Subject: Flying robot for our lattice assembly trials

Hello,

Our robotics laboratory studies how structures can be built from the air. We need a multi-rotor drone with a small arm and a gripper beneath it. While hovering, it picks up a rod-and-node module, turns it and sets it into a lattice. We will build two a year for our own hall.

A module weighs up to 0.5 kg. The gripper holds it by a rod of 6 to 12 mm, with 100 mm free between nodes. A hovering drone wanders, so the tool must stay still while the aircraft drifts 40 mm in any direction. The lattice is square, so the tool must turn 90 degrees each way about all three axes.

It should fly 12 minutes on a charge at an average of 1,000 W, which is what our charging bench keeps up with. Our chargers are for 22.2 V packs. It must pass through a 1,050 mm cage door. One person lifts it, so please stay under 8.5 kg without a module.

It must take off from and land on a flat floor with the arm aboard, and survive a touchdown at three times its weight. A fault in the arm or its computer must not keep it from landing. People work nearby: guard the outer sides of the rotors, so that a 20 N push on a guard does not bring it into a blade. The pilot needs a motor cut on the radio.

The hall is dry and indoors. Our cameras follow 15 mm ball markers with M3 feet, and we want at least four on the aircraft and four on the tool.

This is a research instrument: performance and easy repair come before price, but we don't want exotic parts. We have a general prototype workshop, and local firms that cast, mould, weld, machine, print, cut sheet and assemble electronics.

Regards,
Laboratory manager

**Design reasoning**

## What hovering with a module asks

I budget 7 kg for the aircraft, so 7.5 kg with a module, or 74 N. The load cases are:

- full thrust on one rotor arm
- a landing at three times the weight: 3 × 73.6 / 2 = 110 N on each leg
- a 20 N push on a guard
- the module held out level, which is the wrist's worst case

## Where the main choices fall

| Choice | Taken | Alternative, and why it loses |
|---|---|---|
| Rotors | Four 15 inch propellers, motors 600 mm apart diagonally | 13 inch: ideal hover power rises from 600 to 690 W. 17 inch (432 mm) overlaps at the 424 mm between neighbours, so the larger ones that the last table asks for need longer arm tubes |
| Arm | Delta, three actuators on the airframe | A serial arm carries its second and third actuators, 520 g, on moving links, and each correction swings them |
| Wrist | Yaw, then a belt differential for tilt and roll | Three actuators in series: the last one's solid centre blocks the gripper's lead |
| Legs | Retracting | Fixed feet lie 438 mm below the rotor arms. The jaws at mid-stroke hold the rod at 519, so feet would strike the lattice only 81 mm above the module |

## Rotor arms and guards

Each motor gives 36 N, so 144 N in all, 1.96 times the loaded weight. The arm is a 16 × 1 mm aluminium tube in six slit clamps. At the outer root clamp it sees 36 N × 222 mm = 8.0 N m; over 166 mm³ that is 48 MPa, against a yield near 276.

Two 2 mm decks, 20 mm apart, hold the four roots. The guards' struts stand 9 mm outside the blade tips, on spokes of the 3 mm motor plate.

## Legs that leave the lattice free

The bought retracts have self-locking screws. Lowered, a skid stands 35 mm outside its pivot: 110 N × 0.035 m = 3.85 N m, against a peak of 5.

The floor's wings carry the retracts. Where a wing meets the floor, 110 N × 93 mm over 36 × 4 mm gives 107 MPa. That suits aluminium and leaves laminate almost no margin.

The retracts have their own fuse and controller, commanded by the flight controller. They go down if the signal is lost.

## A delta arm that takes up drift

Upper arms of 94 mm and forearms of 158 mm let the platform work from about 80 to 245 mm below the shoulders. From a middle of 165, moving 40 mm along every axis at once keeps the upper arms between about −6 and 82 degrees, inside their −15 to 95. The ball links lean at most 21 of their 32 degrees.

| Axis | Needed | Available, rated / peak |
|---|---|---|
| Shoulder | 1.75 N m if one arm took all 1.9 kg at 94 mm | 4 / 12 N m |
| Tilt | 0.66 N m for the module at 134 mm, about 1.0 with the tool | 2 / 4 N m |
| Roll | 0.5 N m for a module 100 mm off centre | 2 / 4 N m |
| Yaw | Mostly inertia, as the axis is upright | 2 / 6 N m |
| Grip | 4.9 N of weight, held by 13.5 N a jaw: half of 1 N m at 37 mm | 1 / 3.2 N m |

At a shoulder's peak, two dowels on an 18 mm circle bear 667 N each. Over 2.97 × 8.5 mm of nylon that is a mean of 26 MPa, ignoring screw friction. But the load acts 1.75 mm outside the hub, so the hole's mouth sees 5.2 times that, 138 MPa, far above nylon's yield: each hub needs one metal insert that holds both dowels. The dowels are pressed into the hub and slide into the actuator, so no pressing force reaches its bearing.

## Belts that turn a corner

Two actuators lie back to back in the yoke. Each drives a belt over two idlers to one roll pulley: together they tilt, against each other they roll. Bevel gears would be shorter, but their backlash shows at every reversal, while belts can be preloaded.

The price is a quarter turn in each run. In the shortest, 41.1 mm, the edge of a 4 mm belt stretches (π × 4 / 4)² / (2 × 41.1²) = 0.29%; a 6 mm belt would see 0.66%. At 2 N m of tilt or roll each belt pulls 2 / (2 × 0.01814) = 55 N, and 110 N at peak, so I choose the stronger 3GT tooth. Its rating at 4 mm wide needs the supplier's sheet. Jack screws tension the belts.

## Materials and processes for two aircraft a year

No piece justifies tooling.

| Pieces | Material | Process and what it asks |
|---|---|---|
| Decks, shelf, roof, base, under and controller plates, guard arcs, marker frame | Phenolic laminate, 2 mm; frame 3 mm | Routed; flat, with round inner corners |
| Motor plates, floor, guard struts | Aluminium 6061-T6 | Laser-cut, drilled; struts and floor tapped |
| Tube clamps | 6061-T6 | Milled from flat bar |
| Tubes, posts, rod inserts, skid plugs | 6061-T6 | Sawn or turned |
| Jaws | 6061-T6 | Laser-cut, gear seat milled |
| Jaw gears | 16MnCr5 | Turned and hobbed |
| Idler axles, jaw bushes | Brass C360 | Turned |
| Delta base, upper arms and their caps, platform, wrist, gripper body, tips, bay cheeks, battery stop, tees | PA12 | Powder-printed; bearing fits machined, dowel holes reamed |
| Bay walls; grip pads; battery pads | Acrylic; rubber; foam | Laser-cut |
| Rod springs | Stainless 304 | Coiled |
| Two boards | FR4 | Made and assembled outside |

Motors, propellers, speed controllers, actuators, servo, retracts, computer, packs, bearings, belts and ball links are bought.

## Power and leads across moving joints

Two 6 Ah packs at 22.2 V hold 266 Wh. The speed controllers' supply leads run inside the arm tubes. The wrist's lead follows the rear upper arm and a forearm. The gripper's lead goes on through the roll pulley's 10 mm bore, which passes its plug.

## Building and servicing it

1. Fit the posts, power board and plugs to the lower deck, then the four finished rotor arms and the upper deck.
2. Add the computer stack, battery cheeks, floor and legs.
3. Bolt on the delta base with its actuators and arm board.
4. Fit the finished wrist, then the forearms and their springs.
5. Strap in the packs, lay the leads, and fit the propellers last.

The clear bay's side windows give access to the arm board's plugs. Changing a belt means dropping the carrier.

## Check against the brief

| Target | Verdict |
|---|---|
| Module 0.5 kg | Met on the arm's and wrist's torque, as tabled. Grip to be tested: only friction stops a module whose centre lies off the rod from turning about it. Even at a friction of 1, a 6 mm rod slips from 4 × 9.5 N × 3 mm / 4.9 N = 23 mm off. The laboratory must give the centre; if it lies further off, the jaws need a stop |
| Rods 6 to 12 mm, 100 mm free | Met: the lined vees close on 6 mm with the jaws 2 degrees open and on 12 mm at 8; the tips span 76 mm |
| Drift 40 mm | Met in reach; control to be tested |
| Turning 90 degrees each way | Yaw and roll met, at 90 each way. **Open with the tool straight down**: both then share one axis, so the wrist can't correct a lean about the third without first yawing 90 degrees. The control must be worked out for this, or a fourth axis added. **Tilt missed in part**: where the marker sticks face the forearms it stops at 76 degrees at mid-stroke and 66 when 40 mm higher. It reaches 90 from 220 mm below the shoulders. The sticks must be shortened until they pass under the forearms at every height and drift; closer markers may cost the cameras some accuracy. **Open with a module**: held upright at 90 degrees, one that rises over about 95 mm above the jaws can meet a forearm, and the brief doesn't give its length |
| 12 minutes at 1,000 W | **Missed by estimate**: at the estimated mass, hovering with a module takes 670 W of ideal power. Drives of this size rarely pass 60%, so with the computer's 45 W it draws about 670 / 0.6 + 45 = 1,160 W. Lithium packs should keep a fifth of their 266 Wh, and the other 213 last 11 minutes. Propellers of 18 inches are needed, with motors to suit and longer arm tubes: 670 × 15 / 18 / 0.6 + 45 = 976 W. That spares only 24 W, of which the gripper's hold takes 7.4 V × 1.3 A = 10 W and the arm's actuators need a share, so the weight that this table's changes add must be saved elsewhere, and the hover power is to be tested |
| 22.2 V packs | Met: both are 6S |
| Door 1,050 mm | Met: 927 mm over raised legs, 835 over guards, or 835 + 4 × 38 = 987 with 18 inch propellers at the same gaps |
| Under 8.5 kg | Met by estimate: the pieces add up to about 7.6 kg, above my budget. A landing then asks 4.2 N m of a retract, still below 5, and full thrust is 1.8 times the loaded weight |
| Landing with the arm aboard | Met in clearance, as at take-off: the parked tool stays 30 mm above the feet. **Open in strength**: on top of the 4.2 N m, a sideways drag of 0.8 / 0.342 = 2.3 N on a skid reaches a retract's 5. It needs a brace or a stronger retract. Impact to be tested |
| Landing despite an arm fault | **Missed in part**: the legs have their own supply and command, but an arm without power sinks until the tool hangs about 170 mm below the feet, and touches first, which can tip the aircraft with its rotors turning. Springs at the shoulders must lift the dead arm and any held module, and longer legs on stronger retracts must keep both off the floor. Legs over 61 mm longer pass the door only when lowered |
| Guarded outer sides | **Missed in part**: a hand fits between the struts, 129 mm apart, and through the 340 mm between neighbouring guards. Both gaps need netting |
| 20 N on a guard | To be tested; I estimate blade contact from 36 N. The wider guards round 18 inch propellers will give more, so the test must be done on them |
| Motor cut | Met, through the receiver |
| Markers | Met: six on the aircraft, eight on the tool |
| Easy repair, no exotic parts | Rotor arms unplug and draw out. Open: if the 4 mm belts and diamond dowels aren't stock items, standard ones must replace them |
| Cost | Not costed |

Two more points need care. The arm has no brakes and, until its shoulders have springs, sinks without power, so the aircraft hangs on a stand between flights. The twisted belts' edges need a look at every service, and their life has to be tested.

The model that follows doesn't yet have the hubs' metal inserts or the changes that the table asks for. All of them must be made before its release.

design.py (build123d, millimetres) builds the pieces and their assembly, and ends with product, the parts list, where each made piece names the folder of its shop programs. Its other words: bodies: what moves as one, the first standing still; joins: how the copies of a body hold; joints: a tree, each at 0 in the pose drawn; loops: pins that close a linkage; couples: gears, screws, belts and cables; springs: their two ends; cables: drawn only; order: each copy with the way it comes from, and how far; show: about six seconds of the product at work; yearly: how many are made in a year; spec: the ratings, loads, sizes and flows of such a product; drives: what moves each axis; tools: tool points with their payload; balances: it walks, flies, swims or balances; tolerances: datums, sizes and fits that matter, by piece. Part 1 of 4:

FILE: design.py
"""Aerial manipulator: a quadrotor with retracting legs, a delta arm, a belt-driven wrist and a gripper."""

import math

from build123d import *


# ---------------------------------------------------------------- sizes
# Airframe: heights are from the axis of the rotor arms.
HOVER = 520.9
ARM_ANGLES = (45, 135, 225, 315)
MOTOR_R = 300
TUBE_D, TUBE_WALL, TUBE_EDGE = 16, 1, 0.3
ARM_ROOT, ARM_TIP = 38, 334
PLATE, THICK_PLATE = 2, 3
M3_CLEAR, M25_CLEAR, M2_CLEAR, ST22_CLEAR = 3.4, 2.9, 2.2, 2.6
ST22_PILOT, ST29_PILOT, ST42_PILOT = 1.7, 2.3, 3.3
CLAMP_W, CLAMP_T, CLAMP_H, CLAMP_PITCH, CLAMP_HOLE, SLIT, LEAD_IN = 30, 6, 10, 23, 3.2, 1, 0.4
ROOT_CLAMPS = (45, 75)
ESC_CLAMPS = (180, 246)
MOTOR_CLAMPS = (MOTOR_R - 26, MOTOR_R + 26)
DECK_HALF, DECK_SIDE, DECK_TOP = 72, 46, CLAMP_H + PLATE
STACK_PITCH = 30.5  # the usual square pattern of flight electronics
POWER_BOARD, POWER_CORNER, BOARD_T, SPACER_H = 64, 14, 1.6, 5

MOTOR_D, MOTOR_H, MOTOR_CIRCLE, MOTOR_Z = 50, 31, 25, CLAMP_H + THICK_PLATE
PROP_R, PROP_PITCH, PROP_HUB, PROP_SCREWS = 190.5, 127, 5, 12
BLADE = ((7, 15, 4, 0), (22, 19, 3, 16), (45, 31, 2.6, None), (75, 36, 2.2, None), (120, 31, 1.8, None),
         (165, 21, 1.3, None), (PROP_R, 8, 0.8, None))  # radius, chord, thickness, angle at the root
ESC_L, ESC_W, ESC_H, ESC_SCREWS = 54, 32, 17, (40, 24)
ESC_R = sum(ESC_CLAMPS) / 2

GUARD_R, GUARD_Z, GUARD_W = 202, 57, 7  # the struts stand 9 clear of the blades
STRUT_ANGLES = (-56, -18.7, 18.7, 56)
SPOKE_R, SPOKE_W, SPOKE_SCREWS = 114, 7, (101.5, 110.5)
STRUT_KNEE, STRUT_SHOULDER, STRUT_W, STRUT_DEEP, STRUT_FOOT, STRUT_THREAD = 136, 35, 4, 5, 6, 7

POST_D, POST_THREAD = 5, 9
SHELF_Z, HEAD_Y, HEAD_W, HEAD_L = 45, 15, 102, 122
COMPUTER_W, COMPUTER_L, COMPUTER_H, COMPUTER_FOOT = 84, 118, 34, 2
COMPUTER_POST = 44
COMPUTER_POSTS = [(x, HEAD_Y + y) for x in (-47, 47) for y in (-56, 56)]
COMPUTER_SCREWS = [(x, HEAD_Y + y) for x in (-33, 33) for y in (-35, 35)]
ROOF_Z = SHELF_Z + PLATE + COMPUTER_POST
ANTENNAS, ANTENNA_Z, ANTENNA_OUT, ANTENNA_H = (-29, 59), 77, 31, 69
SMA_D, SMA_PITCH = 6.35, 0.706  # 1/4-36 UNS
USB_Y, USB_Z = -17, 60
REAR_PORTS, SUPPLY_PORT = ((12, USB_Z), (32, USB_Z), (32, USB_Z + 9)), (-20, USB_Z)
MARKER_D, MARKER_H, MARKER_THREAD = 15, 10, 9
ROOF_MARKERS = ((-35, -37), (16, -38), (74, 14), (-35, 63), (20, 60), (5, 2))
DAMPER_H, DAMPER_STUD, PILOT_W, PILOT_L, PILOT_H, PILOT_FLOOR = 8, 8, 40, 60, 14, 2

FLOOR_Z, FLOOR_W, FLOOR_L, WING_TIP, WING_W = -80, 124, 164, 139, 36
FLOOR_T = 4
BAY_POSTS = [(x, y) for x in (-57, 57) for y in (-30, 30)]
PACK_W, PACK_L, PACK_H, PACK_R, PACK_GAP, PAD = 46, 145, 56, 5, 3, 2
STRAP_Z, STRAP_W = -64, 18
STOP_W, STOP_H, STOP_T, STOP_FOOT = 70, 36, 3, 4.5  # behind the packs
STOP_SCREWS = [(x, FLOOR_L / 2 - 3) for x in (-26, 26)]
CASE_W, CASE_L, CASE_H, CASE_WALL = 108, 160, 30, 3
CASE_TOP = FLOOR_Z - FLOOR_T
CASE_POSTS = [(x * (CASE_W / 2 - 5.7), y * (CASE_L / 2 - 5.7)) for x in (-1, 1) for y in (-1, 1)]
BASE_Z = CASE_TOP - CASE_H - PLATE
ARM_BOARD_W, ARM_BOARD_L, STANDOFF_H, CABLE_WAY = 60, 112, 8, 38
ARM_BOARD_HOLES = [(x, y) for x in (-25, 25) for y in (-18, 18)]

# Legs: sizes from the retract's pivot, x along the leg.
LEG_X, LEG_Z, LEG_UP = 120, CASE_TOP - 12, 3
LEG_SWING = 85
LEG_DROP, LEG_START, LEG_REACH = 12, 14, 334
RETRACT_BACK, RETRACT_THREAD = 20, 7
RETRACT_SCREWS = [(x, y) for x in (-13, 13) for y in (-6.5, 6.5)]
SOCKET_END, SOCKET_SCREW = LEG_START + 24, (LEG_START + 19, 12.5)
SKID_D, SKID_HALF, SLEEVE_D, TEE_HALF, TEE_STOP = 10, 100, 19, 18, 6
TEE_BOLTS = [(-10, -13), (-10, 13)]

# Delta arm.
CHAINS = (330, 90, 210)
SHOULDER_R, SHOULDER_Z = 66, BASE_Z - 28
SHOULDER_RANGE = (-15, 95)  # the controller keeps the platform within 75 of the middle, where the ball links lean 28 of their 32 degrees
UPPER_ARM, FOREARM, ROD_SPACING, PLATFORM_R = 94, 158, 42, 24
HUB_D, ARM_T, ELBOW_D = 34, 10, 12
RING_D, RING_FACE, RING_WALL, RING_END = 56, 7.5, 3, 26
BASE_SCREW = (44, 20)
BALL_D, BALL_W, LINK_L, KEEPER_D, KEEPER_T = 7.5, 8, 18, 8.5, 2.5
CROSS_HALF = (ROD_SPACING - BALL_W) / 2
ROD_D, COLLAR_D, COLLAR_L, STUD_L, SPIGOT_D, SPIGOT_L = 5, 6, 4, 7, 2.9, 10
SPRING_D, SPRING_WIRE, SPRING_L = 4.5, 0.5, 35
# Actuators: diameter, length, output diameter, thread, face circle, output circle, screws in the output
BIG_DRIVE = (50, 40, 26, 3, 42, 18, 4)
SMALL_DRIVE = (44, 37, 20, 2.5, 36, 13, 3)
BACK_CIRCLE, PILOT_D = 26, 6
# Dowels in reamed holes carry each joint's torque and fix its zero
DOWEL_D, HUB_DOWEL, CASE_DOWEL = 3, 12, 8
DOWEL_SLIP, DOWEL_POSITION = DOWEL_D + 0.03, 0.04  # the holes that slide onto them, and the zone that their jigs hold
OUTPUT_HOLE, CASE_BITE, DOWEL_HOLE = 4, 5, 10  # depths of the holes in an actuator's output, in its case, and in a hub
# Nothing is pressed into an actuator's output: each hub carries a round and a diamond dowel, whose noses slide into its H7 holes
DOWEL_PRESS, NOSE_D, NOSE_L, NOSE_LEAD = DOWEL_D - 0.03, DOWEL_D - 0.03, 3.5, 0.5
DIAMOND_LAND, DIAMOND_W = 0.8, 2.2  # the pair takes up 0.07 each way in the holes' distance

# Wrist and gripper: sizes from the point where the three axes cross, z up, x along the tilt axis.
PLATFORM_T, WRIST_DROP = 6, 76
SOCKET_TURN = 40  # the tilt actuators' sockets look up, and this far forward
YOKE_IN, YOKE_OUT, YOKE_R, YOKE_UNDER, YOKE_TOP = 39, 47, 23, 27, 35
YAW_SEAT, YOKE_PAD = WRIST_DROP - PLATFORM_T / 2 - SMALL_DRIVE[1], YOKE_UNDER - 2.5  # a pad under the hub shuts its dowel holes
CHEEK_IN, CHEEK_OUT, CHEEK_BOSS, CHEEK_HALF = 50, 59, 61.7, 27
TILT_BEARING, UPPER_BEARING, LOWER_BEARING, PULLEY_BEARING = (25, 37, 7), (15, 24, 5), (25, 37, 7), (20, 27, 4)  # 6805, 6802, 6805, 6704
PULLEY_BEARING_X, FLOAT = CHEEK_IN + TILT_BEARING[2] + 0.5, 0.04  # it takes the belt's pull off the actuator, and floats in the cheek
SEAT_GRIP, JOURNAL_GRIP = 0.08, 0.05  # interference of the bearings in and on nylon; shoulders shut every ring in as well
BELT_PITCH, BELT_T, BELT_LAND, PULLEY_TEETH = 3, 1.2, 0.38, 38  # tooth form 3GT
BELT_W = 4  # narrow, to spare the edge cords in the quarter turns
BELT_TEETH = {1: 113, -1: 118}  # right and left
PITCH_R = PULLEY_TEETH * BELT_PITCH / (2 * math.pi)
PULLEY_R, RIM_D, TRACK_W = PITCH_R - BELT_LAND, 40, BELT_W + 1
BELT_X, BELT_Y = 67.5, PULLEY_R + BELT_T / 2
IDLER_TEETH, IDLER_W, IDLER_TRACK, IDLER_SLEEVE, IDLER_BORE, IDLER_FLANGE = 15, 8.6, 7, 9, 5, 17  # toothed, as the belt's teeth face them
IDLER_PITCH_R = IDLER_TEETH * BELT_PITCH / (2 * math.pi)
IDLER_R = IDLER_PITCH_R - BELT_LAND
IDLER_X = BELT_X - IDLER_R - BELT_T / 2
IDLER_Z = {side: -round(n * BELT_PITCH / 2 - math.pi * (PITCH_R + IDLER_PITCH_R / 2) - IDLER_X, 1) for side, n in BELT_TEETH.items()}
TRACK_Z = {side: z - IDLER_R - BELT_T / 2 for side, z in IDLER_Z.items()}
AXLE_D, AXLE_THREAD, AXLE_TRAVEL, JACK_Y, LUG_T = 8, 8, 1.5, 7, 5  # two jack screws set each belt's length by 3 each way
LID_TOP, LID_UNDER, DRUM_TOP, TRAY_TOP, TRAY_UNDER = -24.5, -32, -35.5, -61.5, -70.5
CHEEK_SCREWS = ((0, -61), (-14, -66), (14, -66))
LID_SCREWS = [(x, y) for x in (-45.5, 45.5) for y in (-7.5, 7.5)]
JOURNAL_END, FLANGE_D, FLANGE_TOP, FLANGE_Z, FLANGE_SEAT = -66.5, 42, -72, -84, -74.5
ROLL_BORE, ROLL_CIRCLE = 10, 17.5  # the bore passes a servo plug, 8 x 2.6
PALM_SCREWS = [(x, y) for x in (-13, 13) for y in (-8.5, 8.5)]
PALM_T, PALM_HALF = 3, 24
JAW_Y, JAW_Z, JAW_IN, JAW_T, JAW_W, FINGER_L, TIP_D = 10.05, -97, 24.5, 7, 8, 37, 20
BRIDGE, GEAR_SEAT, SEAT_CORNER, SHAFT_D, SHAFT_L = (22.5, 28), 14.5, 3, 4, 10
VEE_APEX, VEE_FLANK, GRIP_PAD, GRIP_PAD_T = 5.6, 9, 8, 1  # a lined vee of 90 degrees for rods of 6 to 12
JAW_MODULE, JAW_TEETH, JAW_BACKLASH, GEAR_W, JAW_OPEN, HORN_CIRCLE = 1, 20, 0.1, 4, 55, 11
SERVO_X, SERVO_EARS = 7.7, (49.5, 10)
BUSH_D, BUSH_L = 5, JAW_IN + JAW_T + 0.3 - PALM_HALF
FRAME_Z, STICK_W, STICK_X, STICK_Y, STICK_REACH = -98, 8, 25, 46, (98, 120, 70)
FRAME_SCREWS = [(x, y) for x in (-8, 8) for y in (-STICK_Y, STICK_Y)]
TOOL_MARKERS = [(x * STICK_REACH[0], y * STICK_Y) for x in (-1, 1) for y in (-1, 1)] + [
    (STICK_X, -STICK_REACH[1]), (-STICK_X, STICK_REACH[1]), (-STICK_X, -86), (STICK_X, -62)]

# Where the leads meet the two boards
ESC_PAD, ESC_PAD_SIDE, EDGE_PAD, TWIN = 30, 3.6, 27, 3.6
PACK_PADS, BRANCH_PADS = ((2.9, 24), (10.5, 28)), (10, 4)  # plus and minus
PACK_HOLE, ESC_HOLE = 3.3, 2.4
# The arm board's sockets look out through the side walls' windows: side, and place along the edge.
SOCKETS = {"Supply": (1, -46), "Gripper": (1, -29), "Shoulder 1": (1, 29), "Wrist": (1, 44), "Shoulder 3": (-1, -29), "Shoulder 2": (-1, 29), "CAN adapter": (-1, 46)}
PEG_D, PEG_IN = 3, 4.6  # the Micro-Fit sockets' pegs, from the board's edge
SWITCH_SOCKET, CAN_ADAPTER, LEG_CONTROLLER = -21, (-14, 66), (27, -66)
PACK_PLUG, PACK_PLUG_L = (11, 72), 32  # the packs' halves stand out behind the deck, where fingers reach them
ARM_PLUG, ARM_PLUG_TURN, ARM_FUSE_TURN, PLUG_L = (6, -58), -60, -15, 24
FUSE_L, ARM_FUSE, BRANCH_FUSE, BULLET_L, SMALL_PLUG_L = 22, (34, -70), (61, 18), 24, 20

PLATFORM_AT = (-3, 35, -288)
PARKED_AT = (0, 0, -226)  # for landing; any higher, the rod springs meet the upper arms
YAW, TILT, JAW_ANGLE = -20, 62, 45
PROP_ANGLES = (35, 140, 40, 150)

# ---------------------------------------------------------------- features
STANDING = (Align.CENTER, Align.CENTER, Align.MIN)
ALONG_X = Plane.YZ  # spots are (y, z)
ALONG_Y = Plane.ZX  # spots are (z, x)


def polar(radius, angle):
    return radius * math.cos(math.radians(angle)), radius * math.sin(math.radians(angle))


def turned_by(point, angle):
    x, y = polar(math.hypot(*point), math.degrees(math.atan2(point[1], point[0])) + angle)
    return x, y


def circle_of(diameter, count, start=0):
    return [polar(diameter / 2, start + k * 360 / count) for k in range(count)]


def four(width, length):
    return [(x * width / 2, y * length / 2) for x in (-1, 1) for y in (-1, 1)]


def boss(d, start, end, spots=((0, 0),), on=Plane.XY, mode=Mode.ADD):
    with Locations(*[on.location * Pos(u, v, min(start, end)) for u, v in spots]):
        Cylinder(d / 2, abs(end - start), align=STANDING, mode=mode)


def bore(d, start, end, spots=((0, 0),), on=Plane.XY):
    boss(d, start, end, spots, on, Mode.SUBTRACT)


def block(xs, ys, zs, mode=Mode.ADD):
    with Locations((sum(xs) / 2, sum(ys) / 2, sum(zs) / 2)):
        Box(abs(xs[1] - xs[0]), abs(ys[1] - ys[0]), abs(zs[1] - zs[0]), mode=mode)


def pocket(xs, ys, zs):
    block(xs, ys, zs, Mode.SUBTRACT)


def outline(points, radius=0, on=Plane.XY):
    """A polygon with round corners."""
    with BuildSketch(on) as sketch:
        Polygon(*points, align=None)
        if radius:
            fillet(sketch.vertices(), radius)
    return sketch.sketch


def prism(points, start, end, radius=0, on=Plane.XY, mode=Mode.ADD):
    extrude(outline(points, radius, on.offset(start)), amount=end - start, dir=on.z_dir, mode=mode)


def spin(profile, on=Plane.XY, mode=Mode.ADD):
    """Revolves (radius, height) points about the plane's normal."""
    side = Plane(on.origin, on.x_dir, -on.y_dir)
    revolve(outline(profile, on=side), Axis(on.origin, on.z_dir), mode=mode)


def lever(big, small, length, on):
    """Two circles, one at the origin and one along x, with their common tangents."""
    lean = math.degrees(math.acos((big - small) / length))
    (bx, by), (sx, sy) = polar(big, lean), polar(small, lean)
    with BuildSketch(on) as sketch:
        with BuildLine():
            ThreePointArc((bx, by), (-big, 0), (bx, -by))
            Line((bx, -by), (length + sx, -sy))
            ThreePointArc((length + sx, -sy), (length + small, 0), (length + sx, sy))
            Line((length + sx, sy), (bx, by))
        make_face()
    return sketch.sketch


def slot(d, length, start, end, at, on, mode=Mode.ADD):
    """Round ends that lie length apart along the plane's x."""
    with BuildSketch(on.offset(min(start, end))) as sketch:
        with Locations(at):
            SlotCenterToCenter(length, d)
    extrude(sketch.sketch, amount=abs(end - start), dir=on.z_dir, mode=mode)


def tapped_hole(d, pitch, depth, on):
    """A blind thread along the plane's normal; its core hole goes four pitches deeper."""
    core, floor = (d - pitch) / 2, depth + 4 * pitch
    spin([(0, 0), (d / 2, 0), (d / 2, depth), (core, depth), (core, floor), (0, floor + 0.6 * core)], on, Mode.SUBTRACT)


def holes(d, spots):
    with Locations(*spots):
        Circle(d / 2, mode=Mode.SUBTRACT)


def windows(width, length, radius, spots):
    with Locations(*spots):
        RectangleRounded(width, length, radius, mode=Mode.SUBTRACT)


def insert_holes(d, length, face, way, spots, on=Plane.XY):
    """Holes for brass heat-set inserts, from a face inward."""
    bore(d + 1, face, face + way * (length + 2), spots, on)


def clamp_bolts(stations, origin=0):
    return [(r - origin, side * CLAMP_PITCH / 2) for r in stations for side in (-1, 1)]


def output_holes(size):
    """Between the screws of an actuator's output."""
    *_, circle, count = size
    return circle_of(circle, count, 90 + 180 / count)


def hub_dowels(size):
    """The two of them that a hub uses: for its round dowel, and for its diamond one."""
    return output_holes(size)[::2]


def case_dowels(size, turn=0):
    return circle_of(size[4], 2, 90 + turn)


ROOT_BOLTS = [turned_by(spot, angle) for angle in ARM_ANGLES for spot in clamp_bolts(ROOT_CLAMPS)]
# Four of the root bolts come from below and hold the shelf's posts.
SHELF_POSTS = [turned_by((ROOT_CLAMPS[k], side * CLAMP_PITCH / 2), angle) for k, side, angle in ((1, 1, 45), (1, -1, 135), (0, 1, 225), (0, -1, 315))]
BASE_SCREWS = [turned_by(BASE_SCREW, angle) for angle in CHAINS]
ROLL_SCREWS, ROLL_DOWELS, PLATFORM_DOWELS = circle_of(ROLL_CIRCLE, 3, 90), circle_of(ROLL_CIRCLE, 3, 30), circle_of(BACK_CIRCLE, 3, 90)


# ---------------------------------------------------------------- standard parts
def cap_screw(d, length):
    """ISO 4762."""
    head, key = {2: (3.8, 1.5), 2.5: (4.5, 2), 3: (5.5, 2.5)}[d]
    with BuildPart() as screw:
        spin([(0, -length), (d / 2 - 0.3, -length), (d / 2, 0.3 - length), (d / 2, 0), (head / 2, 0), (head / 2, d - 0.25), (head / 2 - 0.25, d), (0, d)])
        prism(circle_of(key / math.cos(math.pi / 6), 6), d * 0.45, d, mode=Mode.SUBTRACT)
    return screw.part


def button_screw(length):
    """ISO 7380 M3."""
    with BuildPart() as screw:
        spin([(0, -length), (1.2, -length), (1.5, 0.3 - length), (1.5, 0), (2.85, 0), (2.85, 0.25), (2.4, 1), (1.3, 1.65), (0, 1.65)])
        prism(circle_of(2.3, 6), 0.65, 1.65, mode=Mode.SUBTRACT)
    return screw.part


def countersunk_screw(length):
    """ISO 10642 M3."""
    with BuildPart() as screw:
        spin([(0, -length), (1.2, -length), (1.5, 0.3 - length), (1.5, -1.86), (3.36, 0), (0, 0)])
        prism(circle_of(2.3, 6), -1.3, 0, mode=Mode.SUBTRACT)
    return screw.part


def tapping_screw(d, length):
    head, high = {2.2: (4.2, 1.8), 2.9: (5.5, 2.4), 4.2: (8, 3.5)}[d]
    with BuildPart() as screw:
        spin([(0, -length), (d / 10, -length), (d / 2, 0.8 * d - length), (d / 2, 0), (head / 2, 0), (head / 2, high * 0.55), (head / 3, high), (0, high)])
        pocket((-d / 2, d / 2), (-0.3, 0.3), (high / 2, high))
        pocket((-0.3, 0.3), (-d / 2, d / 2), (high / 2, high))
    return screw.part


def dowel(d, length):
    """ISO 2338."""
    with BuildPart() as pin:
        boss(d, 0, length)
        chamfer(pin.edges().filter_by(GeomType.CIRCLE), d / 10)
    return pin.part


def locating_dowel(length, nose, diamond=False):
    """The shank stands on z = 0 and the nose points down. A diamond nose bears on two lands, along y, and is free along x."""
    r, n, edge = DOWEL_D / 2, NOSE_D / 2, DOWEL_D / 10
    with BuildPart() as pin:
        spin([(0, -nose), (n - NOSE_LEAD, -nose), (n, NOSE_LEAD - nose), (n, 0), (r, 0), (r, length - nose - edge), (r - edge, length - nose), (0, length - nose)])
        if diamond:
            land = (DIAMOND_LAND / 2, math.sqrt(n**2 - (DIAMOND_LAND / 2) ** 2))
            for side in (-1, 1):
                relief = [(DIAMOND_W / 2, 0), land, (land[0], DOWEL_D), (DOWEL_D, DOWEL_D), (DOWEL_D, -DOWEL_D), (land[0], -DOWEL_D), (land[0], -land[1])]
                prism([(side * x, y) for x, y in relief], -nose, 0, mode=Mode.SUBTRACT)
    return pin.part


def make_lock_nut():
    """ISO 10511 M3."""
    with BuildPart() as nut:
        prism(circle_of(6.35, 6), 0, 2.4)
        spin([(0, 2.4), (2.6, 2.4), (2.2, 4), (0, 4)])
        bore(3, 0, 4)
    return nut.part


def tube(outside, inside, start, end):
    with BuildPart() as piece:
        boss(outside, start, end)
        bore(inside, start, end)
    return piece.part


def drawn_tube(d, start, end):
    with BuildPart() as piece:
        add(tube(d, d - 2 * TUBE_WALL, start, end))
        chamfer(piece.edges().filter_by(GeomType.CIRCLE), TUBE_EDGE)
    return piece.part


def heat_insert(d, length):
    return tube(d + 1, d, -length, 0)


def inner_ring(size):
    d, outside, width = size
    return tube(d + 0.32 * (outside - d), d, 0, width)


def outer_ring(size):
    """With its balls and shields."""
    d, outside, width = size
    race, shield = d / 2 + 0.16 * (outside - d) + 0.02, outside / 2 - 0.16 * (outside - d)
    with BuildPart() as ring:
        spin([(race, 0.3), (shield, 0.3), (shield, 0), (outside / 2, 0), (outside / 2, width), (shield, width), (shield, width - 0.3), (race, width - 0.3)])
    return ring.part


def make_bumper():
    with BuildPart() as foot:
        spin([(0, 0), (5, 0), (4.2, -3), (0, -3)])
    return foot.part


def make_standoff():
    with BuildPart() as standoff:
        spin([(0, 0), (2.8, 0), (3.25, 0.45), (3.25, STANDOFF_H - 0.45), (2.8, STANDOFF_H), (0, STANDOFF_H)])
        prism(circle_of(5.5 / math.cos(math.pi / 6), 6, 30), 0, STANDOFF_H, mode=Mode.INTERSECT)
        spin([(0, -6), (1.2, -6), (1.5, -5.7), (1.5, -0.75), (1.175, -0.75), (1.175, 0), (0, 0)])
        bore(3, STANDOFF_H - 6, STANDOFF_H)
    return standoff.part


def cable_tie(d, lead, apart):
    """Drawn tight round a tube along z and the leads at its +x side."""
    with BuildPart() as tie:
        extrude(lever(d / 2 + 0.8, lead / 2 + 0.8, apart, Plane.XY), amount=2.5)
        block((-d / 2 - 3.6, -d / 2), (-2.2, 2.2), (-0.8, 3.3))
        extrude(lever(d / 2, lead / 2, apart, Plane.XY), amount=2.5, mode=Mode.SUBTRACT)
    return tie.part


def make_cable_clip():
    """Self-adhesive, on z = 0; the leads run along x."""
    with BuildPart() as clip:
        block((-5, 5), (-5, 5), (0, 1))
        prism([(-3.4, 0), (3.4, 0), (3.4, 5.6), (-3.4, 5.6)], -3, 3, 1, ALONG_X)
        pocket((-3, 3), (-2.4, 2.4), (1, 4.6))
        pocket((-3, 3), (-0.5, 0.5), (4, 6))
    return clip.part


def make_marker():
    with BuildPart() as marker:
        with Locations((0, 0, MARKER_H)):
            Sphere(MARKER_D / 2)
        boss(6, 0, 4)
        bore(3, 0, MARKER_THREAD)
    return marker.part


# ---------------------------------------------------------------- rotor deck and arms
def make_deck():
    with BuildPart() as deck:
        with BuildSketch():
            add(outline([turned_by((DECK_HALF, y), a) for a in (0, 90, 180, 270) for y in (-DECK_SIDE, DECK_SIDE)], 5))
            holes(M3_CLEAR, ROOT_BOLTS + BAY_POSTS + four(STACK_PITCH, STACK_PITCH))
            holes(18, [(0, 0)])
            windows(26, 10, 4, [(0, -42), (0, 42)])  # cable ways
            windows(18, 28, 5, [(-50, 0), (50, 0)])
        extrude(amount=PLATE)
    return deck.part


def make_tube_clamp():
    """A slit collar that also spaces two plates. z is along the tube."""
    with BuildPart() as clamp:
        Box(CLAMP_W, 2 * CLAMP_H, CLAMP_T, align=STANDING)
        spin([(0, 0), (TUBE_D / 2 + LEAD_IN, 0), (TUBE_D / 2, LEAD_IN), (TUBE_D / 2, CLAMP_T), (0, CLAMP_T)], mode=Mode.SUBTRACT)
        pocket((0, CLAMP_W), (-SLIT / 2, SLIT / 2), (0, CLAMP_T))
        bore(CLAMP_HOLE, -CLAMP_H, CLAMP_H, [(CLAMP_T / 2, x * CLAMP_PITCH / 2) for x in (-1, 1)], ALONG_Y)
    return clamp.part


def make_arm_tube():
    return drawn_tube(TUBE_D, 0, ARM_TIP - ARM_ROOT)


def make_grommet():
    with BuildPart() as grommet:
        bore_r = TUBE_D / 2 - TUBE_WALL
        spin([(5.5, -5), (bore_r - 0.5, -5), (bore_r + 0.1, -4), (bore_r + 0.1, 0), (TUBE_D / 2, 0), (TUBE_D / 2, 1.5), (6.3, 1.5), (5.5, 0.5)])
    return grommet.part


def make_motor_plate():
    """Carries the motor, and the guard on four spokes."""
    with BuildPart() as plate:
        with BuildSketch() as sketch:
            Circle(34)
            for angle in STRUT_ANGLES:
                with Locations(Rot(0, 0, angle) * Pos(SPOKE_R / 2, 0)):
                    Rectangle(SPOKE_R, SPOKE_W)
            fillet([v for v in sketch.vertices() if math.hypot(v.X, v.Y) < SPOKE_R - 1 and abs(v.Y) > 1], 4)
            holes(M3_CLEAR, clamp_bolts(MOTOR_CLAMPS, MOTOR_R) + circle_of(MOTOR_CIRCLE, 4, 45))
            holes(10, [(0, 0)])
            holes(M2_CLEAR, [polar(r, angle) for r in SPOKE_SCREWS for angle in STRUT_ANGLES])
        extrude(amount=THICK_PLATE)
    return plate.part


def make_under_plate():
    with BuildPart() as plate:
        with BuildSketch():
            RectangleRounded(64, 33, 4)
            holes(M3_CLEAR, clamp_bolts(MOTOR_CLAMPS, MOTOR_R))
            windows(32, 16, 6, [(0, 0)])
        extrude(amount=PLATE)
    return plate.part


def make_controller_plate():
    with BuildPart() as plate:
        with BuildSketch():
            RectangleRounded(ESC_CLAMPS[1] - ESC_CLAMPS[0] + 12, ESC_W + 2, 4)
            holes(M3_CLEAR, clamp_bolts(ESC_CLAMPS, ESC_R) + four(*ESC_SCREWS))
            windows(26, 14, 5, [(0, 0)])
        extrude(amount=PLATE)
    return plate.part


def make_speed_controller():
    x, y = ESC_L / 2, ESC_W / 2
    with BuildPart() as case:
        prism([(-x, 0), (x, 0), (x, ESC_H - 6), (x - 5, ESC_H), (5 - x, ESC_H), (-x, ESC_H - 6)], -y, y, 1.5, Plane.XZ)
        for k in range(-3, 4):  # cooling fins
            pocket((-x, x), (4 * k - 0.9, 4 * k + 0.9), (ESC_H - 2.5, ESC_H))
        bore(3, 0, 6, four(*ESC_SCREWS))
    return case.part


def make_motor_base():
    with BuildPart() as base:
        spin([(4.1, 0), (22, 0), (24.5, 4), (24.5, 9.5), (22.5, 9.5), (21, 5), (9, 5), (9, 25), (4.1, 25)])
        bore(3, 0, 5, circle_of(MOTOR_CIRCLE, 4, 45))
    return base.part


def make_motor_stator():
    with BuildPart() as stator:  # twelve wound teeth
        spin([(9, 8), (19.5, 8), (19.5, 10.5), (21.5, 10.5), (21.5, 24.5), (19.5, 24.5), (19.5, 25.5), (9, 25.5)])
        with Locations((0, 0, 17)):
            with PolarLocations(18, 12):
                Box(12, 1.6, 20, mode=Mode.SUBTRACT)
    return stator.part


def make_motor_ring():
    with BuildPart() as ring:  # steel, with fourteen magnets inside
        boss(MOTOR_D, 10, 25)
        bore(43.6, 10, 25)
        with Locations((0, 0, 17.5)):
            with PolarLocations(22, 14):
                Box(3, 1.6, 15, mode=Mode.SUBTRACT)
    return ring.part


def make_motor_bell():
    r = MOTOR_D / 2
    with BuildPart() as bell:
        spin([(0, 0.5), (4, 0.5), (4, 26), (20.5, 26), (22, 25), (r, 25), (r, 27), (r - 2, 28.5), (11, 29.5), (11, MOTOR_H), (2, MOTOR_H), (2, MOTOR_H + 4), (0, MOTOR_H + 4)])
        bore(7.5, 25.8, MOTOR_H, circle_of(33, 8))  # air holes
        bore(3, 26, MOTOR_H, circle_of(PROP_SCREWS, 2, 90))
    return bell.part


def propeller(hand):
    """15 x 5 inch. hand 1 lifts when it turns anticlockwise seen from above."""
    with BuildPart() as prop:
        for way in (0, 180):
            for radius, chord, thick, root in BLADE:
                angle = math.degrees(math.atan(PROP_PITCH / (2 * math.pi * radius))) if root is None else root
                with BuildSketch(Plane(Rot(0, 0, way) * Pos(radius, 0, PROP_HUB / 2) * Rot(min(angle, 20), 0, 0) * ALONG_X.location)):
                    Ellipse(chord / 2, thick / 2)
            loft()
        boss(21, 0, PROP_HUB)
        bore(4.05, 0, PROP_HUB)
        bore(3.2, 0, PROP_HUB, circle_of(PROP_SCREWS, 2, 90))
        if hand < 0:
            mirror(about=Plane.XZ, mode=Mode.REPLACE)
    return prop.part


def make_propeller_washer():
    with BuildPart() as washer:
        boss(20, 0, 1.5)
        bore(3.2, 0, 1.5, circle_of(PROP_SCREWS, 2, 90) + [(0, 0)])
    return washer.part


def make_guard_strut():
    """Drawn flat: x is from the motor's axis, and y is the height. Its foot is screwed onto the spoke."""
    z, h, foot, middle = CLAMP_H + THICK_PLATE / 2, STRUT_DEEP / 2, MOTOR_Z + STRUT_FOOT, STRUT_W / 2
    lead = h * math.tan(math.atan2(STRUT_SHOULDER - z, GUARD_R - STRUT_KNEE) / 2)
    rise = h * math.tan(math.atan2(GUARD_R - STRUT_KNEE, STRUT_SHOULDER - z) / 2)
    heel, head = SPOKE_SCREWS[0] - 3.5, [(h, GUARD_Z - 9), (GUARD_W / 2, GUARD_Z - 6), (GUARD_W / 2, GUARD_Z)]
    with BuildPart() as strut:
        prism([(heel, MOTOR_Z), (SPOKE_R + 1.2, MOTOR_Z), (SPOKE_R + 1.2, z - h), (STRUT_KNEE + lead, z - h), (GUARD_R + h, STRUT_SHOULDER - rise),
               *[(GUARD_R + x, y) for x, y in head], *[(GUARD_R - x, y) for x, y in head[::-1]],
               (GUARD_R - h, STRUT_SHOULDER + rise), (STRUT_KNEE - lead, z + h), (SPOKE_R + 9, z + h), (SPOKE_R + 2, foot), (heel, foot)], 0, STRUT_W, 1)
        bore(2, MOTOR_Z, foot, [(middle, r) for r in SPOKE_SCREWS], ALONG_Y)
        tapped_hole(2, 0.4, STRUT_THREAD, Plane((GUARD_R, GUARD_Z, middle), z_dir=(0, -1, 0)))
    return strut.part


def make_guard_arc():
    with BuildPart() as arc:
        with BuildSketch():
            SlotArc(Edge.make_circle(GUARD_R, start_angle=STRUT_ANGLES[0], end_angle=STRUT_ANGLES[-1]), GUARD_W)
            holes(M2_CLEAR, [polar(GUARD_R, angle) for angle in STRUT_ANGLES])
        extrude(amount=PLATE)
    return arc.part


def make_power_board():
    half = POWER_BOARD / 2
    with BuildPart() as board:
        prism([turned_by((half, y * (half - POWER_CORNER)), a) for a in (0, 90, 180, 270) for y in (-1, 1)], 0, BOARD_T)
        bore(3.2, 0, BOARD_T, four(STACK_PITCH, STACK_PITCH))
        bore(PACK_HOLE, 0, BOARD_T, [(side * x, y) for side in (-1, 1) for x, y in PACK_PADS])
        bore(ESC_HOLE, 0, BOARD_T, [(side * TWIN, -EDGE_PAD) for side in (-1, 1)])
        bore(ESC_HOLE, 0, BOARD_T, [turned_by((ESC_PAD, side * ESC_PAD_SIDE), angle) for side in (-1, 1) for angle in ARM_ANGLES])
    return board.part


def plug_pair(width, high, length):
    """A mated XT plug and socket along x. Two bevelled corners key them: minus lies on that side, and plus on the flat one."""
    y = width / 2
    with BuildPart() as pair:
        prism([(-y, 0), (y - 2.5, 0), (y, 2.5), (y, high - 2.5), (y - 2.5, high), (-y, high)], -length / 2, length / 2, on=ALONG_X)
        pocket((-0.2, 0.2), (-y, y), (high - 0.5, high))
    return pair.part


def fuse_holder(width, high):
    """For a mini blade fuse; it lies along x, with its cap at the +x end."""
    with BuildPart() as holder:
        with BuildSketch(ALONG_X):
            RectangleRounded(width, high, 2.5)
        extrude(amount=FUSE_L / 2, both=True)
        for side in (-1, 1):  # finger grips of the cap
            pocket((FUSE_L / 2 - 8, FUSE_L / 2 - 6), (side * (width / 2 - 0.6), side * width / 2), (-high / 2, high / 2))
    return holder.part


def make_bullet_plug():
    """Plug and socket, mated, each in its sleeve."""
    with BuildPart() as pair:
        half = [(1.8, 0), (2.5, 3), (2.5, BULLET_L / 2 - 0.3), (2.2, BULLET_L / 2 - 0.3)]
        spin([(0, 0), *half, *[(r, BULLET_L - z) for r, z in half[::-1]], (0, BULLET_L)])
    return pair.part


def unit(width, length, high, radius=2):
    """A small cased electronic unit."""
    with BuildPart() as case:
        with BuildSketch():
            RectangleRounded(width, length, radius)
        extrude(amount=high)
        chamfer(case.edges().group_by(Axis.Z)[-1], 0.8)
    return case.part


def make_damper():
    with BuildPart() as damper:
        spin([(0, -DAMPER_STUD), (1.5, -DAMPER_STUD), (1.5, 0), (4, 0), (4, 2), (3.3, DAMPER_H / 2), (4, DAMPER_H - 2), (4, DAMPER_H), (0, DAMPER_H)])
        bore(3, DAMPER_H - 5, DAMPER_H)
    return damper.part


def make_flight_controller():
    with BuildPart() as case:
        add(unit(PILOT_W, PILOT_L, PILOT_H, 3))
        bore(M3_CLEAR, 0, PILOT_FLOOR, four(STACK_PITCH, STACK_PITCH))
        bore(6.2, PILOT_FLOOR, PILOT_H, four(STACK_PITCH, STACK_PITCH))
        for x in (-12, 0, 12):  # keyed sockets at both ends
            for end in (-1, 1):
                pocket((x - 4.5, x + 4.5), (end * (PILOT_L / 2 - 1.5), end * PILOT_L / 2), (3, 9))
        pocket((-PILOT_W / 2, 1.5 - PILOT_W / 2), (-7, 7), (3, 9))
    return case.part


# ---------------------------------------------------------------- computer stack
def post(length):
    """Tapped M3 at both ends."""
    r = POST_D / 2
    with BuildPart() as pillar:
        spin([(0, 0), (r - 0.2, 0), (r, 0.2), (r, length - 0.2), (r - 0.2, length), (0, length)])
        for end in (Plane.XY, Plane((0, 0, length), z_dir=(0, 0, -1))):
            tapped_hole(3, 0.5, POST_THREAD, end)
    return pillar.part


def make_shelf_post():
    return post(SHELF_Z - DECK_TOP)


def make_computer_post():
    return post(COMPUTER_POST)


def make_bay_post():
    return post(-DECK_TOP - FLOOR_Z)


def make_case_post():
    return post(CASE_H)


def make_shelf():
    with BuildPart() as shelf:
        with BuildSketch():
            with Locations((0, HEAD_Y)):
                RectangleRounded(HEAD_W + 2, HEAD_L, 5)
            holes(M3_CLEAR, SHELF_POSTS + COMPUTER_POSTS + COMPUTER_SCREWS)
            windows(56, 44, 8, [(0, HEAD_Y - 3)])  # air for the computer's fan
        extrude(amount=PLATE)
    return shelf.part


def make_roof():
    x, (ear_x, ear_y) = HEAD_W / 2 + 1, ROOF_MARKERS[2]
    front, back = HEAD_Y - HEAD_L / 2, HEAD_Y + HEAD_L / 2
    with BuildPart() as roof:
        with BuildSketch():
            add(outline([(-x, front), (x, front), (x, ear_y - 12), (ear_x + 6, ear_y - 5), (ear_x + 6, ear_y + 5), (x, ear_y + 12), (x, back), (-x, back)], 4))
            holes(M3_CLEAR, COMPUTER_POSTS + list(ROOF_MARKERS))
            windows(80, 22, 6, [(0, -17)])
            windows(80, 40, 6, [(0, 31)])
        extrude(amount=PLATE)
    return roof.part


def make_computer():
    """Stands on z = 0, over the middle of the airframe."""
    x, top, level = COMPUTER_W / 2, COMPUTER_FOOT + COMPUTER_H, SHELF_Z + PLATE
    front, back = HEAD_Y - COMPUTER_L / 2, HEAD_Y + COMPUTER_L / 2
    with BuildPart() as case:
        for start, end, inset in ((-x, 2.5 - x, 0), (2.5 - x, x - 2.5, 0.5), (3.1 - x, x - 3.1, 0), (x - 2.5, x, 0)):  # the end plates meet the body at a seam
            prism([(front + inset, COMPUTER_FOOT + inset), (back - inset, COMPUTER_FOOT + inset), (back - inset, top - inset), (front + inset, top - inset)], start, end, 3, ALONG_X)
        prism([(front + 6, 6), (back - 6, 6), (back - 6, top - 4), (front + 6, top - 4)], -x, 0.8 - x, 2, ALONG_X, Mode.SUBTRACT)  # sunk panel
        for z in (12, 26):  # grooves of the extruded case
            pocket((2.5 - x, x - 2.5), (front, front + 2), (z - 1.2, z + 1.2))
        for z in (14, 18, 22):  # vent
            pocket((-x, 2 - x), (HEAD_Y - 30, HEAD_Y + 30), (z - 1.2, z + 1.2))
        boss(9, 0, COMPUTER_FOOT, COMPUTER_SCREWS)
        bore(3, 0, 6, COMPUTER_SCREWS)
        bore(SMA_D, x - 6, x, [(y, ANTENNA_Z - level) for y in ANTENNAS], ALONG_X)
        pocket((x - 10, x), (USB_Y - 6, USB_Y + 6), (USB_Z - level - 2.23, USB_Z - level + 2.23))  # USB-A
        for y in (5, 23):  # further USB ports
            pocket((x - 2, x), (y - 6, y + 6), (USB_Z - level - 2.25, USB_Z - level + 2.25))
        for u, z in REAR_PORTS:
            pocket((u - 6, u + 6), (back - 2, back), (z - level - 2.25, z - level + 2.25))
        bore(6, back - 2, back, [(SUPPLY_PORT[1] - level, SUPPLY_PORT[0])], ALONG_Y)
    return case.part


def make_antenna():
    with BuildPart() as antenna:
        spin([(0, -5), (SMA_D / 2, -5), (SMA_D / 2, 0), (4.2, 0), (4.2, 10), (3.4, 11), (3.4, ANTENNA_OUT + 3), (0, ANTENNA_OUT + 3)], ALONG_X)
        spin([(0, 0), (3.2, 0), (3.2, 20), (2.4, ANTENNA_H - 1), (1.6, ANTENNA_H), (0, ANTENNA_H)], Plane((ANTENNA_OUT, 0, 0)))
    return antenna.part


def make_radio_stick():
    with BuildPart() as stick:
        prism([(-8.5, -3.75), (8.5, -3.75), (8.5, 3.75), (-8.5, 3.75)], 2, 55, 2, ALONG_X)
        block((-10, 2), (-6, 6), (-2.25, 2.25))  # USB-A
    return stick.part


def make_lamp():
    with BuildPart() as lamp:
        spin([(0, 0), (6, 0), (6, 3), (5, 7), (2.5, 9), (0, 9)])
    return lamp.part


# ---------------------------------------------------------------- battery bay and clear bay
def make_floor():
    x, y, w = FLOOR_W / 2, FLOOR_L / 2, WING_W / 2
    half = [(CASE_W / 2, -y), (x, -40), (x, -w), (WING_TIP, -w + 3), (WING_TIP, w - 3), (x, w), (x, 40), (CASE_W / 2, y)]
    with BuildPart() as floor:
        with BuildSketch():
            add(outline(half + [(-u, -v) for u, v in half], 4))
            holes(M3_CLEAR, BAY_POSTS + CASE_POSTS + [(side * (LEG_X + u), v) for side in (-1, 1) for u, v in RETRACT_SCREWS])
            holes(3, STOP_SCREWS)
            windows(40, 52, 8, four(50, 88))  # lightening; the wings run right across
        extrude(amount=FLOOR_T)
    return floor.part


def make_bay_cheek():
    """Slips over two bay posts; its lip holds the pack down."""
    post_x, post_y = BAY_POSTS[-1]
    inner, high, lip = PACK_GAP / 2 + PACK_W + 0.5, -DECK_TOP - FLOOR_Z - 0.3, PAD + PACK_H + 0.3
    with BuildPart() as cheek:
        block((inner, inner + 2), (-post_y - 6, post_y + 6), (0, high))
        for y in (-post_y, post_y):
            block((inner, post_x), (y - 3.5, y + 3.5), (0, high))
            boss(2 * PACK_R, 0, high, [(post_x, y)])
        block((inner - 8, inner), (-post_y - 6, post_y + 6), (lip, lip + 2.5))
        for zs in ((0, 2), (high - 2, high)):
            block((inner, post_x + 3), (-post_y, post_y), zs)
        low, top, out = STRAP_Z - FLOOR_Z - 3, STRAP_Z - FLOOR_Z + STRAP_W + 3, post_x + 13
        prism([(inner, low - 1.5), (out + 1.5, low - 1.5), (out + 1.5, top + 1.5), (inner, top + 1.5)], -2, 2, 1, Plane.XZ)  # keeper for the strap
        prism([(inner + 2, low), (out, low), (out, top), (inner + 2, top)], -2, 2, 1, Plane.XZ, Mode.SUBTRACT)
        bore(POST_D + 0.5, 0, high, [(post_x, -post_y), (post_x, post_y)])
    return cheek.part


def make_battery_stop():
    """The strap draws both packs back against it; their leads pass over its top."""
    x, face, back = STOP_W / 2, PACK_L / 2, FLOOR_L / 2
    with BuildPart() as stop:
        block((-x, x), (face, face + STOP_T), (0, STOP_H))
        block((-x, x), (face, back), (0, STOP_FOOT))
        for rib in (1.5 - x, -11, 11, x - 1.5):
            prism([(face, 0), (back, 0), (back, STOP_FOOT), (face + STOP_T, STRAP_Z - FLOOR_Z - 1), (face, STRAP_Z - FLOOR_Z - 1)], rib - 1.5, rib + 1.5, on=ALONG_X)
        bore(M3_CLEAR, 0, STOP_FOOT, STOP_SCREWS)
    return stop.part


def make_battery_pad():
    with BuildPart() as pad:
        with BuildSketch():
            RectangleRounded(2 * PACK_W - 4, PACK_L - 10, 5)
        extrude(amount=PAD)
    return pad.part


def make_battery_divider():
    with BuildPart() as divider:
        with BuildSketch():
            RectangleRounded(PACK_H, PACK_L - 10, 3)
        extrude(amount=PACK_GAP)
    return divider.part


def make_battery_pack():
    with BuildPart() as pack:
        with BuildSketch():
            RectangleRounded(PACK_W, PACK_L, PACK_R)
        extrude(amount=PACK_H)
        fillet(pack.edges().filter_by(Plane.XY), 1.5)
        for start in (-PACK_L / 2, PACK_L / 2 - 1):  # the wrap is open at both ends
            prism([(-17, 6), (17, 6), (17, PACK_H - 6), (-17, PACK_H - 6)], start, start + 1, 8, Plane.XZ, Mode.SUBTRACT)
    return pack.part


def make_strap():
    corner, post_at = (PACK_GAP / 2 + PACK_W - PACK_R, PACK_L / 2 - PACK_R), BAY_POSTS[-1]
    side = [(corner[0], -corner[1]), (post_at[0], -post_at[1]), post_at, corner, (STOP_W / 2, corner[1] + STOP_T)]
    with BuildPart() as strap:
        with BuildSketch():
            core = outline(side + [(-x, y) for x, y in side[::-1]])
            add(offset(core, PACK_R + 1.5, mode=Mode.PRIVATE))
            add(offset(core, PACK_R, mode=Mode.PRIVATE), mode=Mode.SUBTRACT)
        extrude(amount=STRAP_W)
        block((18, corner[0]), (-PACK_L / 2 - 3.5, -PACK_L / 2 - 1), (0, STRAP_W))  # the end, laid back on itself
    return strap.part


def make_base_plate():
    with BuildPart() as plate:
        with BuildSketch():
            RectangleRounded(CASE_W, CASE_L, 2)
            holes(M3_CLEAR, CASE_POSTS + BASE_SCREWS + ARM_BOARD_HOLES)
            holes(CABLE_WAY, [(0, 0)])
        extrude(amount=PLATE)
    return plate.part


def make_front_wall():
    with BuildPart() as wall:
        with BuildSketch():
            Rectangle(CASE_W, CASE_H - 0.2)
            Rectangle(13, 19.2, mode=Mode.SUBTRACT)  # cut-out for a 21 x 15 rocker switch
        extrude(amount=CASE_WALL)
    return wall.part


def make_back_wall():
    with BuildPart() as wall:
        with BuildSketch():
            Rectangle(CASE_W, CASE_H - 0.2)
            windows(4, 16, 1.5, [(x, 0) for x in (-36, -26, -16)])  # vents
            windows(48, 18, 5, [(15, 0)])  # the computer's USB plugs
        extrude(amount=CASE_WALL)
    return wall.part


def make_side_wall():
    with BuildPart() as wall:
        with BuildSketch():
            Rectangle(CASE_L - 2 * CASE_WALL, CASE_H - 0.2)
            windows(54, 20, 6, [(-35, 0), (35, 0)])  # fingers reach the arm board's plugs here
            holes(6, [(0, -3)])  # the retract's lead
        extrude(amount=CASE_WALL)
    return wall.part

def make_switch():
    with BuildPart() as switch:
        block((-10.5, 10.5), (-7.5, 7.5), (0, 2))
        block((-9.5, 9.5), (-6.35, 6.35), (-11, 0))
        prism([(-8.3, 2), (8.3, 2), (8.3, 5), (0, 3.4), (-8.3, 3)], -5, 5, on=Plane.XZ)
        for x in (-3.5, 3.5):
            block((x - 0.4, x + 0.4), (-2.4, 2.4), (-17, -11))
    return switch.part


def make_arm_board():
    with BuildPart() as board:
        Box(ARM_BOARD_W, ARM_BOARD_L, BOARD_T, align=STANDING)
        bore(3.2, 0, BOARD_T, ARM_BOARD_HOLES)
        bore(PEG_D, 0, BOARD_T, [(side * (ARM_BOARD_W / 2 - PEG_IN), y) for name, (side, y) in SOCKETS.items() if name not in ("Supply", "CAN adapter")])
    return board.part


# ---------------------------------------------------------------- legs
def make_retract_case():
    top = CASE_TOP - LEG_Z
    with BuildPart() as case:
        boss(22, -11, 11, on=ALONG_Y)
        block((-RETRACT_BACK, 0), (-11, 11), (-11, 0))
        block((-RETRACT_BACK, 19), (-11, 11), (0, top))
        prism([(-8, 1), (8, 1), (8, top - 1), (-8, top - 1)], 19, 40, 2.5, ALONG_X)  # gear motor
        bore(5.1, -11, 11, on=ALONG_Y)
        bore(3, top - RETRACT_THREAD, top, RETRACT_SCREWS)
    return case.part


def retract_keys(mode):
    for side in (-1, 1):
        block((LEG_START + 1.2, LEG_START + 4.8), (side * 9, side * 11.3), (-LEG_DROP - 1.8, 1.8 - LEG_DROP), mode)


def make_retract_crank():
    pin = (LEG_START + 3, -LEG_DROP)
    with BuildPart() as crank:
        for side in (-1, 1):
            on = Plane((0, side * 11.3, 0), x_dir=(pin[0], 0, pin[1]), z_dir=(0, side, 0))
            extrude(lever(4, 3, math.hypot(*pin), on), amount=2)
        boss(5, -11.3, 11.3, on=ALONG_Y)
        retract_keys(Mode.ADD)
    return crank.part


def make_retract_socket():
    axis = Plane((0, 0, -LEG_DROP), x_dir=(0, 1, 0), z_dir=(1, 0, 0))
    with BuildPart() as socket:
        boss(20, LEG_START - 2.5, SOCKET_END, on=axis)
        block((LEG_START - 2.5, LEG_START + 8), (-11.3, 11.3), (-LEG_DROP - 4, -LEG_DROP + 4))
        block((SOCKET_END - 10, SOCKET_END), (0, 15.5), (-LEG_DROP - 5, -LEG_DROP + 5))
        bore(TUBE_D, LEG_START, SOCKET_END, on=axis)
        pocket((SOCKET_END - 15, SOCKET_END), (0, 16), (-LEG_DROP - SLIT / 2, -LEG_DROP + SLIT / 2))
        bore(3.2, -LEG_DROP - 5, -LEG_DROP, [SOCKET_SCREW])
        bore(3, -LEG_DROP, -LEG_DROP + 5, [SOCKET_SCREW])
        retract_keys(Mode.SUBTRACT)
    return socket.part


def make_leg_tube():
    return drawn_tube(TUBE_D, 0, LEG_REACH - TEE_STOP - LEG_START)


def make_tee():
    """It wraps round the skid; one slit runs on along the leg, and two bolts draw it shut on both tubes."""
    with BuildPart() as tee:
        spin([(0, -32), (9.5, -32), (10.5, -30), (10.5, -6), (7, 2), (0, 2)], ALONG_X)
        boss(15.5, -TEE_HALF, TEE_HALF, on=ALONG_Y)
        prism([(0, -TEE_HALF), (0, TEE_HALF), (-15, TEE_HALF), (-28, 8), (-28, -8), (-15, -TEE_HALF)], -6, 6, 2)
        bore(6.2, 4, 12, TEE_BOLTS)
        for x, y in TEE_BOLTS:  # pockets that hold the nuts
            prism([(x + u, y + v) for u, v in circle_of(6.65, 6)], -12, -4, mode=Mode.SUBTRACT)
        pocket((-32, 0), (-TEE_HALF, TEE_HALF), (-SLIT / 2, SLIT / 2))
        spin([(0, -32), (TUBE_D / 2 + LEAD_IN, -32), (TUBE_D / 2, LEAD_IN - 32), (TUBE_D / 2, -TEE_STOP), (0, -TEE_STOP)], ALONG_X, Mode.SUBTRACT)
        spin([(0, -TEE_HALF), (SKID_D / 2 + LEAD_IN, -TEE_HALF), (SKID_D / 2, LEAD_IN - TEE_HALF), (SKID_D / 2, TEE_HALF - LEAD_IN), (SKID_D / 2 + LEAD_IN, TEE_HALF), (0, TEE_HALF)],
             ALONG_Y, Mode.SUBTRACT)
        bore(M3_CLEAR, -4, 4, TEE_BOLTS)
    return tee.part


def make_skid_tube():
    return drawn_tube(SKID_D, -SKID_HALF, SKID_HALF)


def make_skid_sleeve():
    with BuildPart() as sleeve:
        r, start = SLEEVE_D / 2, TEE_HALF + 1
        spin([(SKID_D / 2, start), (r - 2, start), (r, start + 3), (r, SKID_HALF - 3), (r - 2, SKID_HALF), (SKID_D / 2, SKID_HALF)])
    return sleeve.part


SKID_PLUG = [(0, -12), (3.45, -12), (3.95, -11.5), (3.95, 0), (7.5, 0), (7.5, 6), (6.5, 7), (0, 7)]


def make_skid_plug():
    with BuildPart() as plug:
        spin(SKID_PLUG)
    return plug.part


# ---------------------------------------------------------------- delta arm
def actuator_case(size):
    """The output face is z = 0; the sockets for supply and CAN look along +x."""
    d, length, out, thread, face_circle, _, _ = size
    r, o = d / 2, out / 2 + 0.05
    with BuildPart() as case:
        spin([(o, 0), (r - 0.6, 0), (r, -0.6), (r, -12), (r - 0.4, -12), (r - 0.4, -12.6), (r, -12.6), (r, 5 - length), (r - 0.4, 5 - length), (r - 0.4, 4.4 - length),
              (r, 4.4 - length), (r, 1 - length), (r - 1, -length), (0, -length), (0, -11.05), (o + 1.5, -11.05), (o + 1.5, -7.95), (o, -7.95)])
        bore(thread, -6, 0, circle_of(face_circle, 4, 45))
        bore(DOWEL_D, -CASE_BITE, 0, case_dowels(size))
        if size == SMALL_DRIVE:
            bore(thread, -length, 6 - length, circle_of(BACK_CIRCLE, 3, 60))
            bore(DOWEL_D, -length, CASE_BITE - length, circle_of(BACK_CIRCLE, 3))
            for angle in (-55, 55):  # windows of the status lamp
                bore(3, r - 0.8, r, [(0, 9 - length)], Plane(Rot(0, 0, angle) * ALONG_X.location))
        else:  # a sunk cover, with four screws at its rim
            bore(d - 5, -length, 0.5 - length)
            bore(4.4, -length, 2 - length, circle_of(d - 11, 4, 45))
            boss(3.6, 0.4 - length, 2 - length, circle_of(d - 11, 4, 45))
        pocket((r - 2.5, r), (-8, 8), (6 - length, 13 - length))
    return case.part


def actuator_output(size):
    _, _, out, thread, _, out_circle, count = size
    o = out / 2
    with BuildPart() as flange:
        spin([(PILOT_D / 2, 0), (o, 0), (o, -8), (o + 1.5, -8), (o + 1.5, -11), (0, -11), (0, -2.5), (PILOT_D / 2, -2.5)])
        bore(thread, -6, 0, circle_of(out_circle, count, 90))
        bore(DOWEL_D, -OUTPUT_HOLE, 0, output_holes(size))
    return flange.part


SHOULDER_PLANES = [Plane(Rot(0, 0, angle) * Pos(SHOULDER_R, 0, 0) * Plane.XZ.location) for angle in CHAINS]  # normal: from actuator to arm


def make_delta_base():
    """z = 0 is the plane of the shoulders."""
    top, seat = BASE_Z - SHOULDER_Z, RING_FACE + RING_WALL
    d, length, out, _, face_circle, _, _ = BIG_DRIVE
    with BuildPart() as base:
        loft([outline(circle_of(88, 6), on=Plane.XY.offset(top - 4)), outline(circle_of(50, 6), on=Plane.XY.offset(-9))])
        for on in SHOULDER_PLANES:
            prism([(14 - SHOULDER_R, top - 1), (0, top - 1), (0, -22), (-26, -22), (14 - SHOULDER_R, 0)], -RING_FACE - 8, -RING_FACE, 2, on)
            spin([(0, -RING_FACE), (RING_D / 2 - 1, -RING_FACE), (RING_D / 2, -RING_FACE - 1), (RING_D / 2, -RING_END), (0, -RING_END)], on)
        loft([outline(circle_of(80, 6), on=Plane.XY.offset(top - 4)), outline(circle_of(45, 6), on=Plane.XY.offset(-6))], mode=Mode.SUBTRACT)
        prism(circle_of(124, 6), top - 4, top, 8)
        boss(9, top - 9, top, BASE_SCREWS + ARM_BOARD_HOLES)
        for on in SHOULDER_PLANES:
            spin([(0, -RING_FACE), (out / 2 + 0.6, -RING_FACE), (out / 2 + 0.6, -seat), (d / 2 + 0.25, -seat), (d / 2 + 0.25, 0.6 - RING_END), (d / 2 + 0.85, -RING_END),
                  (d / 2 + 0.85, -2 * length - seat), (0, -2 * length - seat)], on, Mode.SUBTRACT)
            bore(M3_CLEAR, -seat, -RING_FACE, circle_of(face_circle, 4, 45), on)
            bore(DOWEL_SLIP, -seat, -RING_FACE, case_dowels(BIG_DRIVE), on)
        for angle in CHAINS:  # cable ways toward the actuators' sockets
            bore(14, 15, 42, [(0, 7)], Plane(Rot(0, 0, angle + 60) * ALONG_X.location))
        bore(CABLE_WAY, top - 4, top)
        bore(12, -9, -6)
        insert_holes(3, 5, top, -1, BASE_SCREWS + ARM_BOARD_HOLES)
    return base.part


def crosshead(on):
    """The spindle between two balls; its cones leave the links room to lean."""
    spin([(0, -CROSS_HALF), (2.75, -CROSS_HALF), (ELBOW_D / 2 - 1, 4 - CROSS_HALF), (ELBOW_D / 2, -7), (ELBOW_D / 2, 7), (ELBOW_D / 2 - 1, CROSS_HALF - 4), (2.75, CROSS_HALF), (0, CROSS_HALF)], on)
